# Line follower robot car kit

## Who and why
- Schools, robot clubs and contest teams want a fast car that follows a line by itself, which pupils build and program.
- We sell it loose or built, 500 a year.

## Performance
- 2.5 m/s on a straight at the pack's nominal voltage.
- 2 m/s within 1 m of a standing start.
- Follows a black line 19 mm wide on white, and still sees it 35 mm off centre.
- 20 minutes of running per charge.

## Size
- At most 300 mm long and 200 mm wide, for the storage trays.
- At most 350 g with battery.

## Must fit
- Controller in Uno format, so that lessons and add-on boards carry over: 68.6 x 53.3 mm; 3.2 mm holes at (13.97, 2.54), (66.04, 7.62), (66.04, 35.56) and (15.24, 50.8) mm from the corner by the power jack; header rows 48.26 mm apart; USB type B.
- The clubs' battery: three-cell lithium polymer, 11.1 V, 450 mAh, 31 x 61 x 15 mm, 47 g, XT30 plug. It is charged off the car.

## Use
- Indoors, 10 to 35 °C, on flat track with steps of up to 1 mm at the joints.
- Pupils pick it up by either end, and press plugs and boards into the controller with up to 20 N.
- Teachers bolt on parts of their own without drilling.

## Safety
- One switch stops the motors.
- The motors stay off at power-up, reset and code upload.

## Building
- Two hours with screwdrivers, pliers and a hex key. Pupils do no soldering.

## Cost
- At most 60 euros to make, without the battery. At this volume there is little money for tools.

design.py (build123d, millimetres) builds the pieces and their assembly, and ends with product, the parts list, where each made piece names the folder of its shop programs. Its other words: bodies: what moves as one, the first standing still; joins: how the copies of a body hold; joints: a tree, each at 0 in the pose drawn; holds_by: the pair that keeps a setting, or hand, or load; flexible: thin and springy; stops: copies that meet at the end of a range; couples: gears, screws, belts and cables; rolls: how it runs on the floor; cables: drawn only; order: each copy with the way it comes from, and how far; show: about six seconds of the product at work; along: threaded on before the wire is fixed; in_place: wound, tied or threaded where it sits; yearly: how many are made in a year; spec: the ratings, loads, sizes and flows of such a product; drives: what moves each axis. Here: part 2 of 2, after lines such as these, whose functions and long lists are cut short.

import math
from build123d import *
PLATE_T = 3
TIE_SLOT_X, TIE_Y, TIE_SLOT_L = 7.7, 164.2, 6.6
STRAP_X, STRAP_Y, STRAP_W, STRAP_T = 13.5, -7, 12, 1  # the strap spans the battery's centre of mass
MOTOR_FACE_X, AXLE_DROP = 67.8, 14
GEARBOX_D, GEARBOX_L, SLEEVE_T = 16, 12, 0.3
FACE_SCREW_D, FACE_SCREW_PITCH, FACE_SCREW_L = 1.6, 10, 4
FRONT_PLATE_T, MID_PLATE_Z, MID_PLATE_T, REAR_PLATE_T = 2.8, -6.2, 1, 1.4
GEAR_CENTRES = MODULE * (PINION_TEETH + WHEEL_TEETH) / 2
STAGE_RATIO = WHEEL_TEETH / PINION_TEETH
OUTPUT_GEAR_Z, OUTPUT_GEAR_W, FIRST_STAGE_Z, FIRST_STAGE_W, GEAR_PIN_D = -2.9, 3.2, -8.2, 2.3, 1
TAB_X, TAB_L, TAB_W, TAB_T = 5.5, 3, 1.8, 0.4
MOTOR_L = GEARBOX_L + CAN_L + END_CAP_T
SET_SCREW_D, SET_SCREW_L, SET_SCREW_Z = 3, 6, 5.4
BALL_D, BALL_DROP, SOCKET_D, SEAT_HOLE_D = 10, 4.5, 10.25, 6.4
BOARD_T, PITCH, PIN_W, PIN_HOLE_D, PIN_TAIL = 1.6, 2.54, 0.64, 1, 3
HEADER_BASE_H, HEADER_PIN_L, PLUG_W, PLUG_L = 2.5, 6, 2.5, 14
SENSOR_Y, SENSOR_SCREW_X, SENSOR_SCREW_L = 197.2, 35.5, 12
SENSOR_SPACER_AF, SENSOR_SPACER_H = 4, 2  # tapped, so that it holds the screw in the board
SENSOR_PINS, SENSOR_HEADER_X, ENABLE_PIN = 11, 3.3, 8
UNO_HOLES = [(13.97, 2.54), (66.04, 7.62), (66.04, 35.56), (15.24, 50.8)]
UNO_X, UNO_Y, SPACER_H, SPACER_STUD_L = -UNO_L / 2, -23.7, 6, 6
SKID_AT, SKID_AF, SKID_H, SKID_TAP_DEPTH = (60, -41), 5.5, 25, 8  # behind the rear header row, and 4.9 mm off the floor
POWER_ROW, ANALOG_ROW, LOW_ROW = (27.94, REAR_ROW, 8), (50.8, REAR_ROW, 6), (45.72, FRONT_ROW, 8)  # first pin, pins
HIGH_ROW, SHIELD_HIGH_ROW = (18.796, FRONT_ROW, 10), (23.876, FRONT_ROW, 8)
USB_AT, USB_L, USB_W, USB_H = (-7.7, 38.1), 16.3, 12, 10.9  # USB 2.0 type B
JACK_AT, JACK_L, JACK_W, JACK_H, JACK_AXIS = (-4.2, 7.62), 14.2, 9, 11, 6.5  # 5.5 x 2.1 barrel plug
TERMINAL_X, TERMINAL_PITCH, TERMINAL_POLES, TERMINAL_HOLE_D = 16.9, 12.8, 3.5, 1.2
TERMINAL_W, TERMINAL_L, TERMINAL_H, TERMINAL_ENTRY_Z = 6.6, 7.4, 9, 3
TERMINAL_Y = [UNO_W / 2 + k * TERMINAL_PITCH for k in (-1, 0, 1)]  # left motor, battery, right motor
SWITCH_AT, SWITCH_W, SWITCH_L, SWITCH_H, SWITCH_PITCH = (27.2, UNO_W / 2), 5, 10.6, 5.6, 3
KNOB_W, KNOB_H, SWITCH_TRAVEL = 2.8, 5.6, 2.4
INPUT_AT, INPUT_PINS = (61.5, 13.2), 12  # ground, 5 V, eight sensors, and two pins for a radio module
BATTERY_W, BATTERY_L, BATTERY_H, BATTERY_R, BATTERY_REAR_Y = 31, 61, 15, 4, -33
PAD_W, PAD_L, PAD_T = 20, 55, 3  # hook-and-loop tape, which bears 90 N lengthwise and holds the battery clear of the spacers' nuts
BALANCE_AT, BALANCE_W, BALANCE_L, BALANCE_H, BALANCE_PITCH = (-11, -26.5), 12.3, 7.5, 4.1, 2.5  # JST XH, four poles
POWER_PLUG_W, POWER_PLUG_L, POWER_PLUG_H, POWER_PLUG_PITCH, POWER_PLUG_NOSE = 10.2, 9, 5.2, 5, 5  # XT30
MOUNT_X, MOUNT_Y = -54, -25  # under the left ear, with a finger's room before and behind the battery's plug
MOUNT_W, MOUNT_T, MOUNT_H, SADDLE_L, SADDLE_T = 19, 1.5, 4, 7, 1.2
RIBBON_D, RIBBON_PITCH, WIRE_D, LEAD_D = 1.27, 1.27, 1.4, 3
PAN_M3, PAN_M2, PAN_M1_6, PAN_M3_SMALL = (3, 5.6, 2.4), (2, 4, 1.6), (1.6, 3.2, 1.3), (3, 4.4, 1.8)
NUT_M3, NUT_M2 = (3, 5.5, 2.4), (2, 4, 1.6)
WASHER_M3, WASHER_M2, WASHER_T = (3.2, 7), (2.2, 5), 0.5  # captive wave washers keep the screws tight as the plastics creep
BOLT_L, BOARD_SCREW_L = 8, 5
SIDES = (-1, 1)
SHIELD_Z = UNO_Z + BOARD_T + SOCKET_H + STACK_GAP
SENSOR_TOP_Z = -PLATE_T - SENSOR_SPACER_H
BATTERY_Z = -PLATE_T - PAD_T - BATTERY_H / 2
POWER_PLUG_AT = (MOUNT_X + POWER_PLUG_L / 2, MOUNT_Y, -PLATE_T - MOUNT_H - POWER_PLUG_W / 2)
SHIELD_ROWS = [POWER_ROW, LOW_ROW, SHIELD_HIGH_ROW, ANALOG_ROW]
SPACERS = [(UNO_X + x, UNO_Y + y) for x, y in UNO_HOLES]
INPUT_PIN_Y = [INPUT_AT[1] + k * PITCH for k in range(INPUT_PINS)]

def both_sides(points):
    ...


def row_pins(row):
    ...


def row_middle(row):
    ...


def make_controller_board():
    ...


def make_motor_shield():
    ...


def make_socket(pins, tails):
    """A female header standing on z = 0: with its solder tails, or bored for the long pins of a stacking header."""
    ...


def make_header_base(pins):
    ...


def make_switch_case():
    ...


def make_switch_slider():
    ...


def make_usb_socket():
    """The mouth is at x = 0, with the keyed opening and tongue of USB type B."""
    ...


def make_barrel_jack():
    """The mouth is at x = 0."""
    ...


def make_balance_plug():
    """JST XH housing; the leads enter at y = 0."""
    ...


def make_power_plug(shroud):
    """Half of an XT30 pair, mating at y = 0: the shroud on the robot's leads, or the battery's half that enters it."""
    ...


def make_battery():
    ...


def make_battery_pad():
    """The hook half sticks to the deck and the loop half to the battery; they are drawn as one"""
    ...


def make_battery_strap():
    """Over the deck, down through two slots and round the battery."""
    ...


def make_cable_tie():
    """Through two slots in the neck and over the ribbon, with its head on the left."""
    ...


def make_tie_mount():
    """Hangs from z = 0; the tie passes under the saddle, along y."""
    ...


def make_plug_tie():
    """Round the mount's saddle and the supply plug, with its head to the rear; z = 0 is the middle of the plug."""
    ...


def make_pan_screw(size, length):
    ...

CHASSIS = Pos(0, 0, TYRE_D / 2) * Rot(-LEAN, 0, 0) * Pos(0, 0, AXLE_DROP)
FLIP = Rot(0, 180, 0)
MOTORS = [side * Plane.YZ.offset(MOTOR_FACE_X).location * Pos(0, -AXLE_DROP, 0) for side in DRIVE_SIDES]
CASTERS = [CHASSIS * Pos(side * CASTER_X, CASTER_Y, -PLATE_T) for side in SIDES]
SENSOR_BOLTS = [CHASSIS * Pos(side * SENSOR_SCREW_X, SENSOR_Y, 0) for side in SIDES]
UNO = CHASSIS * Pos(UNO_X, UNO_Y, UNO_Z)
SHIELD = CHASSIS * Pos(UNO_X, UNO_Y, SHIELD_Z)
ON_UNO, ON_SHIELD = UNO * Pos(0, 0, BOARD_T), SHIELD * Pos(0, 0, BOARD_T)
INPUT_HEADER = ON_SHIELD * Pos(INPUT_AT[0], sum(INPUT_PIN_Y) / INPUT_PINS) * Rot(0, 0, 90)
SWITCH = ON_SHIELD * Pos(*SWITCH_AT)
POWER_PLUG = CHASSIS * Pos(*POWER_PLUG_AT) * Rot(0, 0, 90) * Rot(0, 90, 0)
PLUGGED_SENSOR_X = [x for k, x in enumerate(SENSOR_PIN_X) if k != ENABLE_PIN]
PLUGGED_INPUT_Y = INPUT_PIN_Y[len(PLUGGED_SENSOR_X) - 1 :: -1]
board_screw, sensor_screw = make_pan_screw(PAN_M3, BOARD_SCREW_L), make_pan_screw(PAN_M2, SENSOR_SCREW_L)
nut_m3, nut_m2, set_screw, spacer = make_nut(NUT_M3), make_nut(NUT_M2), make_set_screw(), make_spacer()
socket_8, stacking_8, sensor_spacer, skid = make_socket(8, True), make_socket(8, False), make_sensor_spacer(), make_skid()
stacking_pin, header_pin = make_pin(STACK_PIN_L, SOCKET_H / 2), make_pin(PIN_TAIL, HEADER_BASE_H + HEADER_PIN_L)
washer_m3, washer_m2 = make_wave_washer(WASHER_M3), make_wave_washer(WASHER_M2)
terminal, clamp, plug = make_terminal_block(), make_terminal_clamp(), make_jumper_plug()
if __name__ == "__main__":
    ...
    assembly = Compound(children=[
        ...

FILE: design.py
        *[place * Pos(0, 0, SENSOR_TOP_Z) * sensor_spacer for place in SENSOR_BOLTS],  # Sensor spacer
        *[place * nut_m2 for place in SENSOR_BOLTS],  # Sensor nut
        *[CHASSIS * Pos(x, y, 0) * spacer for x, y in SPACERS],  # Spacer
        *[CHASSIS * Pos(x, y, -PLATE_T) * FLIP * washer_m3 for x, y in SPACERS],  # Spacer washer
        *[CHASSIS * Pos(x, y, -PLATE_T - WASHER_T) * FLIP * Rot(0, 0, 30) * nut_m3 for x, y in SPACERS],  # Spacer nut
        *[CHASSIS * Pos(x, y, -PLATE_T) * FLIP * skid for x, y in both_sides([SKID_AT])],  # Skid
        *[CHASSIS * Pos(x, y, 0) * washer_m3 for x, y in both_sides([SKID_AT])],  # Spacer washer
        *[CHASSIS * Pos(x, y, WASHER_T) * nut_m3 for x, y in both_sides([SKID_AT])],  # Spacer nut
        UNO * make_controller_board(),  # Controller board-1
        *[ON_UNO * Pos(*hole) * board_screw for hole in UNO_HOLES[:3]],  # Board screw
        ON_UNO * Pos(*UNO_HOLES[3]) * make_pan_screw(PAN_M3_SMALL, BOARD_SCREW_L),  # Small head screw-1
        ON_UNO * Pos(*USB_AT) * make_usb_socket(),  # USB socket-1
        ON_UNO * Pos(*JACK_AT) * make_barrel_jack(),  # Barrel jack-1
        *[ON_UNO * Pos(*row_middle(row)) * socket_8 for row in (POWER_ROW, LOW_ROW)],  # Socket 8 way
        ON_UNO * Pos(*row_middle(ANALOG_ROW)) * make_socket(6, True),  # Socket 6 way-1
        ON_UNO * Pos(*row_middle(HIGH_ROW)) * make_socket(10, True),  # Socket 10 way-1
        SHIELD * make_motor_shield(),  # Motor shield-1
        *[ON_SHIELD * Pos(*row_middle(row)) * stacking_8 for row in SHIELD_ROWS[:3]],  # Stacking header 8 way
        ON_SHIELD * Pos(*row_middle(ANALOG_ROW)) * make_socket(6, False),  # Stacking header 6 way-1
        *[ON_SHIELD * Pos(*pin) * stacking_pin for row in SHIELD_ROWS for pin in row_pins(row)],  # Stacking pin
        *[ON_SHIELD * Pos(TERMINAL_X, y) * terminal for y in TERMINAL_Y],  # Terminal block
        *[ON_SHIELD * Pos(TERMINAL_X, y + side * TERMINAL_POLES / 2) * clamp for y in TERMINAL_Y for side in SIDES],  # Terminal clamp
        SWITCH * make_switch_case(),  # Power switch-1
        SWITCH * Pos(0, -SWITCH_TRAVEL / 2) * make_switch_slider(),  # Switch slider-1
        INPUT_HEADER * make_header_base(INPUT_PINS),  # Input header-1
        *[ON_SHIELD * Pos(INPUT_AT[0], y) * header_pin for y in INPUT_PIN_Y],  # Header pin
        *[CHASSIS * Pos(x, SENSOR_Y, SENSOR_TOP_Z + HEADER_BASE_H) * plug for x in PLUGGED_SENSOR_X],  # Jumper plug
        *[ON_SHIELD * Pos(INPUT_AT[0], y, HEADER_BASE_H) * Rot(0, 0, -90) * plug for y in PLUGGED_INPUT_Y],  # Jumper plug
        CHASSIS * Pos(0, TIE_Y, 0) * make_cable_tie(),  # Cable tie-1
        CHASSIS * Pos(0, BATTERY_REAR_Y, BATTERY_Z) * make_battery(),  # Battery-1
        CHASSIS * Pos(0, BATTERY_REAR_Y + BATTERY_L / 2, -PLATE_T) * make_battery_pad(),  # Battery pad-1
        CHASSIS * Pos(0, STRAP_Y, 0) * make_battery_strap(),  # Battery strap-1
        CHASSIS * Pos(*BALANCE_AT) * make_balance_plug(),  # Balance plug-1
        POWER_PLUG * make_power_plug(False),  # Battery plug-1
        POWER_PLUG * make_power_plug(True),  # Supply plug-1
        CHASSIS * Pos(MOUNT_X, MOUNT_Y, -PLATE_T) * make_tie_mount(),  # Tie mount-1
        CHASSIS * Pos(MOUNT_X, MOUNT_Y, POWER_PLUG_AT[2]) * make_plug_tie(),  # Plug tie-1
    ])


# ---------------------------------------------------------------- the product


def point(place, *xyz):
    return list((place * Pos(*xyz)).position)


def way(place, *xyz):
    return list(((place * Pos(*xyz)).position - place.position).normalized())


def copies(name, *numbers):
    return [f"{name}-{n}" for n in numbers]


def cable(d, colour, first, *middle, last):
    """Points in chassis sizes. The two ends are (point, heading); between them a cable heads from neighbour to neighbour."""
    points = [Vector(at) for at in (first[0], *middle, last[0])]
    headings = [first[1], *[(b - a).normalized() + (c - b).normalized() for a, b, c in zip(points, points[1:], points[2:])], last[1]]
    return {"d": d, "finish": f"{colour} plastic", "through": [["chassis", point(CHASSIS, *at), way(CHASSIS, *heading)] for at, heading in zip(points, headings)]}


X, Y, Z = Vector(1, 0, 0), Vector(0, 1, 0), Vector(0, 0, 1)
RED, BLACK, BROWN, BLUE = "#d8242c", "#1c1a1b", "#8a5a44", "#2f7fe0"
RIBBON_COLOURS = ["#b5584a", "#e02a35", "#f5753a", "#eae23a", "#17a878", "#1f6fd0", "#9a2f72", "#9a949a", "#eeeaf0", BLACK]
RIBBON_RUN = [  # middle of the ribbon along the neck and under the controller, and how far it has turned to the right
    ((-0.2, TIE_Y + 3, 3.6), 0), ((-0.2, TIE_Y - 3, 2.6), 0), ((1.2, 130, 3), 0), ((1.5, 85, 6), 0), ((6, 53, 4), 8), ((9, 33, 2.8), 8),
    ((10.5, 24, 2.8), 15), ((15.5, 12, 2.8), 40), ((26, 3.1, 2.8), 60), ((35, -2.2, 2.8), 58),
]
RIBBON_LOOP = [  # where the brown, the yellow and the black wire pass on their way up to the shield
    ((37, -8.3, 9), (40, -6, 9), (46, -1.2, 9)),
    ((38.5, -6.5, 21), (41.8, -4.3, 21), (45.5, 2, 19)),
    ((38.5, -4.2, 30), (42.5, -2.5, 29), (41, 4, 25.5)),
    ((37, 0, 38.5), (41.3, 1, 35.5), (36.5, 0.5, 31)),
    ((31.5, 8.5, 42.5), (33.5, 5.3, 40.8), (31, -8, 39.5)),
]
YELLOW_WIRE = 3
DROP_X, WIRE_BEND_R = UNO_X - 2, 5.5  # the terminals' wires drop past the controller's left edge
PLUG_TURN_R = 5  # the supply wires turn about into their plug


def ribbon_wire(k):
    """From the sensor's plug along the neck, under the controller, and up over the right edge to the shield."""
    last = len(RIBBON_COLOURS) - 1
    lane = (k - last / 2) * RIBBON_PITCH
    start = Vector(PLUGGED_SENSOR_X[k], SENSOR_Y, SENSOR_TOP_Z + HEADER_BASE_H + PLUG_L)
    end = Vector(UNO_X + INPUT_AT[0], UNO_Y + PLUGGED_INPUT_Y[k], SHIELD_Z + BOARD_T + HEADER_BASE_H + PLUG_L)
    arch = [(start.X * 0.97, SENSOR_Y - 4.5, start.Z + 2.4), (start.X * 0.5 + lane * 0.5, 179, 8)]
    run = [Vector(middle) + X.rotate(Axis.Z, turn) * lane for middle, turn in RIBBON_RUN]
    side, share = (0, 1 - k / YELLOW_WIRE) if k < YELLOW_WIRE else (2, (k - YELLOW_WIRE) / (last - YELLOW_WIRE))
    loop = [Vector(wires[1]) * (1 - share) + Vector(wires[side]) * share for wires in RIBBON_LOOP]
    return cable(RIBBON_D, RIBBON_COLOURS[k], (start - Z * 3, Z), start - Z * 1.5, *arch, *run, *loop, end - Z, last=(end - Z * 3, -Z))


def terminal_run(block, pole, drop_y, low_z):
    """Out of a screw terminal, down past the controller's left edge, and in under it."""
    x, y = UNO_X + TERMINAL_X, UNO_Y + TERMINAL_Y[block] + pole * TERMINAL_POLES / 2
    z = SHIELD_Z + BOARD_T + TERMINAL_ENTRY_Z
    corner = WIRE_BEND_R * (1 - math.sqrt(0.5))
    return [
        ((x, y, z), -X), (x - 4, y, z), (x - 11, y * 0.45 + drop_y * 0.55, z - 1.6), (DROP_X + 0.7, drop_y, z - 10),
        (DROP_X, drop_y, low_z + WIRE_BEND_R), (DROP_X + corner, drop_y, low_z + corner), (DROP_X + WIRE_BEND_R, drop_y, low_z),
    ]


def motor_wire(side, pole, colour, drop_y):
    """From an outer terminal down through a window in the deck to a tab of the motor"""
    tab_x, tab_y = side * (MOTOR_FACE_X - MOTOR_L - TAB_L / 2), pole * TAB_X
    low_z = 2 if side < 0 else 1.2
    if side < 0:
        rest = [(tab_x + 1.6, drop_y * 0.75 + tab_y * 0.25, low_z - 4.4), (tab_x + 0.5, drop_y * 0.1 + tab_y * 0.9, -9.5)]
    else:
        rest = [(DROP_X + 2 * WIRE_BEND_R, drop_y, low_z), (STRAP_X - 2, drop_y, low_z), (tab_x - WIRE_BEND_R, (drop_y + 3 * tab_y) / 4, low_z), (tab_x, tab_y, low_z - 6)]
    return cable(WIRE_D, colour, *terminal_run(1 + side, pole, drop_y, low_z), *rest, last=((tab_x, tab_y, -AXLE_DROP), -Z))


def plug_pole(pole, along):
    """A pole of the XT30 pair, so far outboard of where its halves meet."""
    return Vector(POWER_PLUG_AT) - X * along - Z * pole * POWER_PLUG_PITCH / 2


def supply_wire(pole, colour, drop_y, *under_deck):
    """From the middle terminal through the left window, behind the motor and round into the supply plug"""
    end = plug_pole(pole, POWER_PLUG_L - 2)
    turn = [end + (Y - Y.rotate(Axis.Z, -angle)) * PLUG_TURN_R for angle in (135, 90, 45)]
    return cable(WIRE_D, colour, *terminal_run(1, pole, drop_y, 2.6), *under_deck, *turn, last=(end, X))


def battery_lead(pole, colour, start, *bight):
    """From the battery's rear right corner round the tail to the battery plug."""
    entry = plug_pole(pole, -POWER_PLUG_L)
    return cable(LEAD_D, colour, ((start[0], BATTERY_REAR_Y + 1, start[1]), (-0.5, -1, 0)), *bight, entry + X * 2, last=(entry - X * 2, -X))


def balance_wire(k, colour):
    """From the battery over the tail of the deck to the plug that is tucked under the controller."""
    x, y = BALANCE_AT[0] + (k - 1.5) * BALANCE_PITCH, BALANCE_AT[1]
    return cable(WIRE_D, colour, ((2 - k * 1.5, BATTERY_REAR_Y + 1, -12), -Y), (2 - k * 1.5, -38.3, -7.8), (-2.5 - k * 1.2, -38 - k * 0.3, -1.8 - k * 0.4),
                 (-9 + k * 0.6, -36.4, 1.8 - k * 0.2), (-13.6 + k * 1.5, -32.2, 2.2), (x, y - 0.5, BALANCE_H / 2), last=((x, y + 3, BALANCE_H / 2), Y))


UP, DOWN, BACK, RIGHT = way(CHASSIS, *Z), way(CHASSIS, *-Z), way(CHASSIS, *-Y), way(CHASSIS, *X)
GEARMOTOR = "16 mm spur gearbox motor 16GA-050, 12 V, 2500 rpm, 1.2 A stall"
GEARMOTOR_PARTS = {  # finish, material, grams
    "Gearbox frame": ("brass", "brass C360", 7.8), "Gearbox sleeve": ("steel", "steel DC01", 1.4),
    "Output bush": ("bronze", "sintered bronze", 0.35), "Output shaft": ("steel", "steel C45", 1.4),
    "Cluster gear": ("steel", "steel C45", 0.6), "Motor pinion": ("brass", "brass C360", 0.06),
    "Rotor": ("steel", "electrical steel M400-50A", 4.7), "Rotor winding": ("copper", "copper", 3.4),
    "Motor can": ("zinc steel", "steel DC01", 6.2), "Motor magnet": ("dark grey plastic", "ferrite", 1.2),
    "Motor end cap": ("black plastic", "PA6-GF30", 0.5), "Motor brush": ("brass", "phosphor bronze", 0.1),
}
STACKING, PIN_HEADER = "stacking header, 2.54 pitch, 3 A", "pin header, 2.54 pitch, 3 A"
TERMINAL, POWER_SWITCH = "screw terminal 2 poles, 3.5 pitch, 10 A", "slide switch SPDT 30 V 3 A"
STACK = [  # header of the shield, its pins, and the controller's socket under it
    ("Stacking header 8 way-1", copies("Stacking pin", *range(1, 9)), "Socket 8 way-1"),
    ("Stacking header 8 way-2", copies("Stacking pin", *range(9, 17)), "Socket 8 way-2"),
    ("Stacking header 8 way-3", copies("Stacking pin", *range(17, 25)), "Socket 10 way-1"),
    ("Stacking header 6 way-1", copies("Stacking pin", *range(25, 31)), "Socket 6 way-1"),
]
SOCKETS = [socket for _, _, socket in STACK]
SENSOR_HEADER_PINS = copies("Header pin", *range(1, SENSOR_PINS + 1))
INPUT_HEADER_PINS = copies("Header pin", *range(SENSOR_PINS + 1, SENSOR_PINS + INPUT_PINS + 1))
PLUGGED_PINS = [pin for k, pin in enumerate(SENSOR_HEADER_PINS) if k != ENABLE_PIN] + INPUT_HEADER_PINS[len(PLUGGED_INPUT_Y) - 1 :: -1]
NAMES = {1: "left", 2: "right"}


def with_washer(joint, part, name, size, span, grams, washer_grams):
    """A screw or nut that is sold with its wave washer captive on it: the two parts of that unit. The thread runs from z = 0 to span."""
    unit = {"bought": f"{name} with captive wave washer", "finish": "zinc steel"}
    thread = {"male": part == "screw", "d": size[0], "pitch": {2: 0.4, 3: 0.5}[size[0]], "from": [0, 0, 0], "to": [0, 0, span]}
    return {
        f"{joint} {part}": {**unit, "material": "cold-heading steel C10C", "grams": grams, "threads": [thread]},
        f"{joint} washer": {**unit, "material": "spring steel", "grams": washer_grams},
    }


def bolt_steps(k):
    return [
        {"put": [f"Bracket screw-{k}", f"Bracket washer-{k}"], "from": DOWN, "travel": 30},
        {"put": [f"Bracket nut-{k}"], "from": UP, "travel": 10},
    ]


def spacer_steps(k):
    return [
        {"put": [f"Spacer-{k}"], "from": UP, "travel": 12},
        {"put": [f"Spacer nut-{k}", f"Spacer washer-{k}"], "from": DOWN, "travel": 10},
    ]


def drive_steps(n):
    out = way(MOTORS[n - 1], *Z)
    motor = [copy for name in GEARMOTOR_PARTS for copy in (copies(name, 2 * n - 1, 2 * n) if name in ("Motor magnet", "Motor brush") else copies(name, n))]
    return [
        {"put": copies("Motor bracket", n), "from": DOWN, "travel": 20},
        *[step for k in (3 * n - 2, 3 * n - 1, 3 * n) for step in bolt_steps(k)],
        {"put": motor, "from": DOWN, "travel": 25},
        {"put": copies("Motor screw", 2 * n - 1, 2 * n), "from": out, "travel": 15},
        {"put": copies("Wheel hub", n), "from": out, "travel": 15},
        {"put": copies("Set screw", n), "from": DOWN, "travel": 12},
        {"put": copies("Tyre", n), "from": out, "travel": 20},  # covers the set screw, and is pulled off by hand to reach it
    ]


product = {
    "name": "Rapid Arduino line follower",
    "yearly": 500,
    "pieces": {
        "Chassis plate": {"folder": "chassis_plate", "material": "polycarbonate", "finish": "#f5262b plastic"},
        "Motor bracket": {"folder": "motor_bracket", "material": "steel DC01", "finish": "black paint"},
        "Wheel hub": {"folder": "wheel_hub", "material": "aluminium 6061-T6", "finish": "aluminium"},
        "Tyre": {"folder": "tyre", "material": "silicone", "finish": "#2466b0 plastic"},
        "Caster cup": {"folder": "caster_cup", "material": "PP", "finish": "#f6dfe3 plastic"},
        "Sensor board": {"folder": "sensor_board", "material": "FR4", "finish": "#b3182b plastic"},
        "Controller board": {"folder": "controller_board", "material": "FR4", "finish": "#17406b plastic"},
        "Motor shield": {"folder": "motor_shield", "material": "FR4", "finish": "#dc1f2b plastic"},
        **{name: {"bought": GEARMOTOR, "finish": finish, "material": material, "grams": grams} for name, (finish, material, grams) in GEARMOTOR_PARTS.items()},
        **with_washer("Bracket", "screw", f"pan head screw M3 x {BOLT_L}", PAN_M3, -BOLT_L, 0.8, 0.12),
        **with_washer("Sensor", "screw", f"pan head screw M2 x {SENSOR_SCREW_L}", PAN_M2, -SENSOR_SCREW_L, 0.4, 0.06),
        **with_washer("Spacer", "nut", "hexagon nut M3", NUT_M3, NUT_M3[2], 0.35, 0.12),
        "Bracket nut": {"bought": "ISO4032 M3"},
        # The motor screws and set screws go in with threadlocker, which no join names
        "Motor screw": {"bought": f"ISO7045 M1.6x{FACE_SCREW_L}"},
        "Set screw": {"bought": f"ISO4026 M{SET_SCREW_D}x{SET_SCREW_L}"},
        "Sensor nut": {"bought": "ISO4032 M2"},
        "Sensor spacer": {"bought": "hexagon spacer M2 x 2, tapped through", "finish": "brass", "material": "brass C360", "grams": 0.18,
                          "threads": [{"male": False, "d": 2, "pitch": 0.4, "from": [0, 0, 0], "to": [0, 0, SENSOR_SPACER_H]}]},
        "Board screw": {"bought": f"ISO7045 M3x{BOARD_SCREW_L}"},
        "Small head screw": {"bought": "small-head pan screw M3 x 5, cross recess", "finish": "zinc steel", "material": "cold-heading steel C10C", "grams": 0.4,
                             "threads": [{"male": True, "d": 3, "pitch": 0.5, "from": [0, 0, 0], "to": [0, 0, -BOARD_SCREW_L]}]},
        "Spacer": {"bought": "round knurled spacer M3 x 6, 4.5 across, male-female", "finish": "brass", "material": "brass C360", "grams": 0.9,
                   "threads": [{"male": True, "d": 3, "pitch": 0.5, "from": [0, 0, 0], "to": [0, 0, -SPACER_STUD_L]},
                               {"male": False, "d": 3, "pitch": 0.5, "from": [0, 0, SPACER_H], "to": [0, 0, 1.2]}]},
        "Skid": {"bought": f"polyamide hexagon spacer M3 x {SKID_H}, male-female", "finish": "black plastic", "material": "PA6", "grams": 0.7,
                 "threads": [{"male": True, "d": 3, "pitch": 0.5, "from": [0, 0, 0], "to": [0, 0, -SPACER_STUD_L]},
                             {"male": False, "d": 3, "pitch": 0.5, "from": [0, 0, SKID_H], "to": [0, 0, SKID_H - SKID_TAP_DEPTH]}]},
        "Caster ball": {"bought": "ground acetal ball 10 mm", "finish": "white plastic", "material": "acetal (POM)", "grams": 0.7},
        "USB socket": {"bought": "USB type B socket, right angle", "finish": "nickel", "material": "brass C260", "grams": 3.2},
        "Barrel jack": {"bought": "barrel jack 5.5 x 2.1, board mounted", "finish": "black plastic", "material": "PBT-GF30", "grams": 1.3},
        **{f"Socket {n} way": {"bought": f"female header 1 x {n}, 2.54 pitch, 3 A", "finish": "black plastic", "material": "PBT-GF30", "grams": 0.08 * n} for n in (6, 8, 10)},
        **{f"Stacking header {n} way": {"bought": STACKING, "finish": "#e0303c plastic", "material": "PBT-GF30", "grams": 0.07 * n} for n in (6, 8)},
        "Stacking pin": {"bought": STACKING, "finish": "tin", "material": "phosphor bronze", "grams": 0.05},
        **{f"{name} header": {"bought": PIN_HEADER, "finish": "black plastic", "material": "PBT-GF30", "grams": 0.25} for name in ("Sensor", "Input")},
        "Header pin": {"bought": PIN_HEADER, "finish": "tin", "material": "brass C260", "grams": 0.04},
        "Terminal block": {"bought": TERMINAL, "finish": "#5fb27f plastic", "material": "PA6", "grams": 0.4},
        "Terminal clamp": {"bought": TERMINAL, "finish": "nickel", "material": "brass C360", "grams": 0.3},
        "Power switch": {"bought": POWER_SWITCH, "finish": "black plastic", "material": "PA6", "grams": 0.7},
        "Switch slider": {"bought": POWER_SWITCH, "finish": "black plastic", "material": "PA6", "grams": 0.1},
        "Jumper plug": {"bought": "single female jumper plug, 2.54 pitch", "finish": "black plastic", "material": "PA6", "grams": 0.15},
        "Cable tie": {"bought": "cable tie 2.5 x 100, cut short", "finish": "#f3e6e4 plastic", "material": "PA6", "grams": 0.2, "flexible": True},
        "Battery": {"bought": "lithium polymer battery 3S 11.1 V 450 mAh 30C, with balance lead", "finish": "#d8dbe2 plastic", "material": "PVC", "grams": 47},
        "Battery pad": {"bought": f"self-adhesive hook-and-loop tape {PAD_W} x {PAD_L}, both halves", "finish": "black fabric", "material": "fabric", "grams": 1},
        "Battery strap": {"bought": "hook-and-loop strap 12 x 150", "finish": "black fabric", "material": "fabric", "grams": 1, "flexible": True},
        "Balance plug": {"bought": "JST XH plug, 4 poles", "finish": "white plastic", "material": "PA6", "grams": 0.4},
        "Battery plug": {"bought": "XT30 female plug 15 A", "finish": "yellow plastic", "material": "PA6", "grams": 0.9},
        "Supply plug": {"bought": "XT30 male plug 15 A", "finish": "yellow plastic", "material": "PA6", "grams": 0.7},
        "Tie mount": {"bought": f"self-adhesive cable tie mount {MOUNT_W} x {MOUNT_W}", "finish": "white plastic", "material": "ABS", "grams": 0.7},
        "Plug tie": {"bought": "cable tie 2.5 x 100, cut short", "finish": "#f3e6e4 plastic", "material": "PA6", "grams": 0.2, "flexible": True},
    },
    "bodies": {
        "chassis": ["Chassis plate-1"],
        **{f"{side} wheel": [f"{name}-{n}" for name in ("Output shaft", "Wheel hub", "Set screw", "Tyre")] for n, side in NAMES.items()},
        **{f"{side} cluster": copies("Cluster gear", n) for n, side in NAMES.items()},
        **{f"{side} rotor": [f"{name}-{n}" for name in ("Rotor", "Rotor winding", "Motor pinion")] for n, side in NAMES.items()},
        **{f"{side} ball": copies("Caster ball", n) for n, side in NAMES.items()},
        "slider": ["Switch slider-1"],
    },
    "joins": [
        *[[f"Tyre-{n}", f"Wheel hub-{n}", "press"] for n in NAMES],  # stretched over the knurl, and drawn as moulded
        *[[f"Caster cup-{n}", "Chassis plate-1", "press"] for n in NAMES],  # on its crush ribs; the flange carries the nose
        *[[f"Caster ball-{n}", f"Caster cup-{n}", "snap"] for n in NAMES],  # captive behind the hooks, and free to roll
        *[[pin, "Sensor board-1", "solder"] for pin in SENSOR_HEADER_PINS],
        *[[part, "Controller board-1", "solder"] for part in ("USB socket-1", "Barrel jack-1", *SOCKETS)],
        *[[part, "Motor shield-1", "solder"] for part in ("Power switch-1", *INPUT_HEADER_PINS, *copies("Terminal clamp", *range(1, 7)))],
        *[[pin, "Motor shield-1", "solder"] for _, pins, _ in STACK for pin in pins],
        # Headers, jumper plugs and the XT30 pair grip by sprung contacts, and pull apart by hand
        *[[pin, socket, "press"] for _, pins, socket in STACK for pin in pins],
        *[[f"Jumper plug-{n}", pin, "press"] for n, pin in enumerate(PLUGGED_PINS, 1)],
        ["Battery plug-1", "Supply plug-1", "press"],
        ["Cable tie-1", "Chassis plate-1", "tie"],
        ["Tie mount-1", "Chassis plate-1", "glue"],
        *[["Plug tie-1", part, "tie"] for part in ("Tie mount-1", "Supply plug-1")],
        *[["Battery pad-1", part, "glue"] for part in ("Chassis plate-1", "Battery-1")],  # the tape's two backings; its hooks and loops peel apart by hand
        ["Battery strap-1", "Chassis plate-1", "tie"],
        ["Battery strap-1", "Battery-1", "tie"],
    ],
    "joints": [
        *[{"name": f"{side} wheel", "type": "hinge", "on": "chassis", "moves": f"{side} wheel", "at": point(MOTORS[n - 1], 0, 0, 0), "axis": [1, 0, 0]} for n, side in NAMES.items()],
        *[{"name": f"{side} cluster", "type": "hinge", "on": "chassis", "moves": f"{side} cluster", "at": point(MOTORS[n - 1], 0, -GEAR_CENTRES, FIRST_STAGE_Z), "axis": [1, 0, 0]} for n, side in NAMES.items()],
        *[{"name": f"{side} rotor", "type": "hinge", "on": "chassis", "moves": f"{side} rotor", "at": point(MOTORS[n - 1], 0, 0, -GEARBOX_L), "axis": [1, 0, 0]} for n, side in NAMES.items()],
        # The balls roll without end in every direction
        *[{"name": f"{side} caster", "type": "ball", "on": "chassis", "moves": f"{side} ball", "at": point(CASTERS[n - 1], 0, 0, -BALL_DROP), "axis": [1, 0, 0], "range": [-180, 180]} for n, side in NAMES.items()],
        {"name": "power switch", "type": "slide", "on": "chassis", "moves": "slider", "at": point(SWITCH, 0, 0, SWITCH_H), "axis": way(CHASSIS, *Y),
         "range": [0, SWITCH_TRAVEL], "holds_by": ["Switch slider-1", "Power switch-1"]},
    ],
    "stops": [{"joint": "power switch", "at": end, "between": ["Switch slider-1", "Power switch-1"]} for end in (0, SWITCH_TRAVEL)],
    "couples": [
        *[{"follows": f"{side} cluster", "drive": f"{side} wheel", "ratio": -STAGE_RATIO, "between": [f"Cluster gear-{n}", f"Output shaft-{n}"]} for n, side in NAMES.items()],
        *[{"follows": f"{side} rotor", "drive": f"{side} cluster", "ratio": -STAGE_RATIO, "between": [f"Motor pinion-{n}", f"Cluster gear-{n}"]} for n, side in NAMES.items()],
    ],
    # The motor gives 13,200 rpm or 10 mN m at 12 V, and gets 9.1 V behind the bridge; its gears are 5.29 : 1 at 80 per cent
    "drives": [{"joint": f"{side} wheel", "by": [f"Motor can-{n}", f"Rotor-{n}"], "rated": 0.01, "peak": 0.032, "speed": 11400} for n, side in NAMES.items()],
    "rolls": {"along": [0, 1, 0], "wheels": [[f"{side} wheel", f"Tyre-{n}"] for n, side in NAMES.items()] + [[f"{side} caster.turn", f"Caster ball-{n}"] for n, side in NAMES.items()]},
    # Battery, 11.1 V (12.6 V full), a plain model pack that is charged off the robot: XT30 plug, middle terminal, resettable fuse, power switch (3 A).
    # The fuse holds 1.1 A, passes the 1.2 A of a start at half drive, and trips when both motors stay stalled at 2.2 A.
    # Switched 11.1 V, 0.9 A at rated torque: the L298P bridge, and through a diode and the VIN pin the controller's regulator.
    # A divider takes this rail to pin A5: under 9.9 V the program stops the motors and sounds the buzzer on pin D7.
    # 5 V, 0.16 A: the controller, the bridge's logic, and through the ribbon's white and black wires the sensor bar.
    # Left motor, 1 A at stall: bridge channel A (2 A), rear terminal, brown and blue wires. Right motor: channel B, front terminal.
    # Both enables (D3, D11) are pulled low, so the motors are off at power-up, reset and upload. The program ramps them, which keeps the nose down.
    # Eight reflectance sensors: one ribbon wire each, to the input header and on to pins D2, D4, D5 and A0 to A4.
    # Start button: on the shield, to pin D8. The power switch cuts the drives, and the logic too unless USB or the jack feeds it.
    "cables": [
        *[ribbon_wire(k) for k in range(len(RIBBON_COLOURS))],
        motor_wire(-1, -1, BROWN, -7.5), motor_wire(-1, 1, BLUE, -5.5), motor_wire(1, -1, BROWN, 2.6), motor_wire(1, 1, BLUE, 4.4),
        supply_wire(-1, RED, -2, (-25.4, -2.6, 0.2), (-23.4, -6.5, -4.6), (-25, -12, -5.4), (-31, -14.6, -4.6), (-44, -14.6, -5.8), (-55, -14.8, -8.8)),
        supply_wire(1, BLACK, 0, (-24.4, -0.8, 0.2), (-21.9, -5.6, -4.9), (-23.4, -12.8, -5.8), (-30.6, -16.2, -4.6), (-41, -16.2, -7.4), (-55, -15, -13.8)),
        battery_lead(-1, RED, (13, -15.5), (7, -37, -14.5), (-2, -38.2, -14), (-13, -36.2, -11.5), (-22, -30, -9.8), (-31, -25.8, -9.6)),
        battery_lead(1, BLACK, (12.5, -10), (8, -39.8, -10.5), (0, -42.5, -11.3), (-8.7, -41, -13.5), (-17.2, -34.5, -15), (-28, -26.8, -14.6)),
        *[balance_wire(k, colour) for k, colour in enumerate((RED, BLACK, BLACK, BLACK))],
    ],
    "order": [
        {"put": ["Chassis plate-1"]},
        {"put": copies("Caster cup", 1, 2), "from": DOWN, "travel": 15},
        {"put": copies("Caster ball", 1, 2), "from": DOWN, "travel": 15},
        *[step for k in (1, 2, 3, 4) for step in spacer_steps(k)],
        *[step for k in (1, 2) for step in (
            {"put": [f"Skid-{k}"], "from": DOWN, "travel": 12},
            {"put": [f"Spacer nut-{k + 4}", f"Spacer washer-{k + 4}"], "from": UP, "travel": 10},
        )],
        *drive_steps(1),
        *drive_steps(2),
        {"group": "sensor bar", "steps": [
            {"put": ["Sensor board-1"]},
            {"put": ["Sensor header-1", *SENSOR_HEADER_PINS], "from": UP, "travel": 10},
            *[step for k in (1, 2) for step in (
                {"put": [f"Sensor screw-{k}", f"Sensor washer-{k}"], "from": DOWN, "travel": 15},
                {"put": [f"Sensor spacer-{k}"], "from": UP, "travel": 15},
            )],
        ]},
        {"put": ["@sensor bar"], "from": DOWN, "travel": 20},
        {"put": copies("Sensor nut", 1, 2), "from": UP, "travel": 10},
        {"put": ["Battery pad-1", "Tie mount-1"], "from": DOWN, "travel": 25},
        # The strap goes down through both slots before the controller covers them, and its ends hang open.
        {"put": ["Battery strap-1"], "in_place": "threaded"},
        {"group": "controller", "steps": [
            {"put": ["Controller board-1"]},
            {"put": ["USB socket-1", "Barrel jack-1", *SOCKETS], "from": UP, "travel": 10},
        ]},
        {"put": ["@controller"], "from": UP, "travel": 15},
        {"put": [*copies("Board screw", 1, 2, 3), "Small head screw-1"], "from": UP, "travel": 20},
        {"group": "shield", "steps": [
            {"put": ["Motor shield-1"]},
            *[{"put": [header, *pins], "from": UP, "travel": 15} for header, pins, _ in STACK],
            *[{"put": [f"Terminal block-{n}", *copies("Terminal clamp", 2 * n - 1, 2 * n)], "from": UP, "travel": 15} for n in (1, 2, 3)],
            {"put": ["Power switch-1", "Switch slider-1"], "from": UP, "travel": 15},
            {"put": ["Input header-1", *INPUT_HEADER_PINS], "from": UP, "travel": 15},
        ]},
        {"put": ["@shield"], "from": UP, "travel": 20},
        *[{"put": copies("Jumper plug", *range(first, 21, 2)), "from": UP, "travel": 12} for first in (1, 2)],
        {"put": ["Cable tie-1"], "in_place": "tied"},
        {"put": ["Supply plug-1"], "from": DOWN, "travel": 20},
        {"put": ["Plug tie-1"], "in_place": "tied"},
        # The battery comes with its two plugs on its leads. It is pressed onto the tape from below, and the strap is closed over it.
        {"put": ["Battery-1"], "from": DOWN, "travel": 25},
        {"put": ["Balance plug-1"], "from": BACK, "travel": 20},
        {"put": ["Battery plug-1"], "from": RIGHT, "travel": 12},
    ],
    "show": [
        {"move": {"power switch": SWITCH_TRAVEL}, "seconds": 0.6},
        {"light": True, "seconds": 0.4},
        {"move": {"roll": 120}, "seconds": 2},
        {"move": {"roll": 450}, "seconds": 3, "steady": True},
    ],
    "spec": {"grams": 297, "volts": 11.1},
}
product["pieces"]["Gearbox frame"]["threads"] = [
    {"male": False, "d": FACE_SCREW_D, "pitch": 0.35, "from": [side * FACE_SCREW_PITCH / 2, 0, 0], "to": [side * FACE_SCREW_PITCH / 2, 0, -FRONT_PLATE_T]} for side in SIDES
]
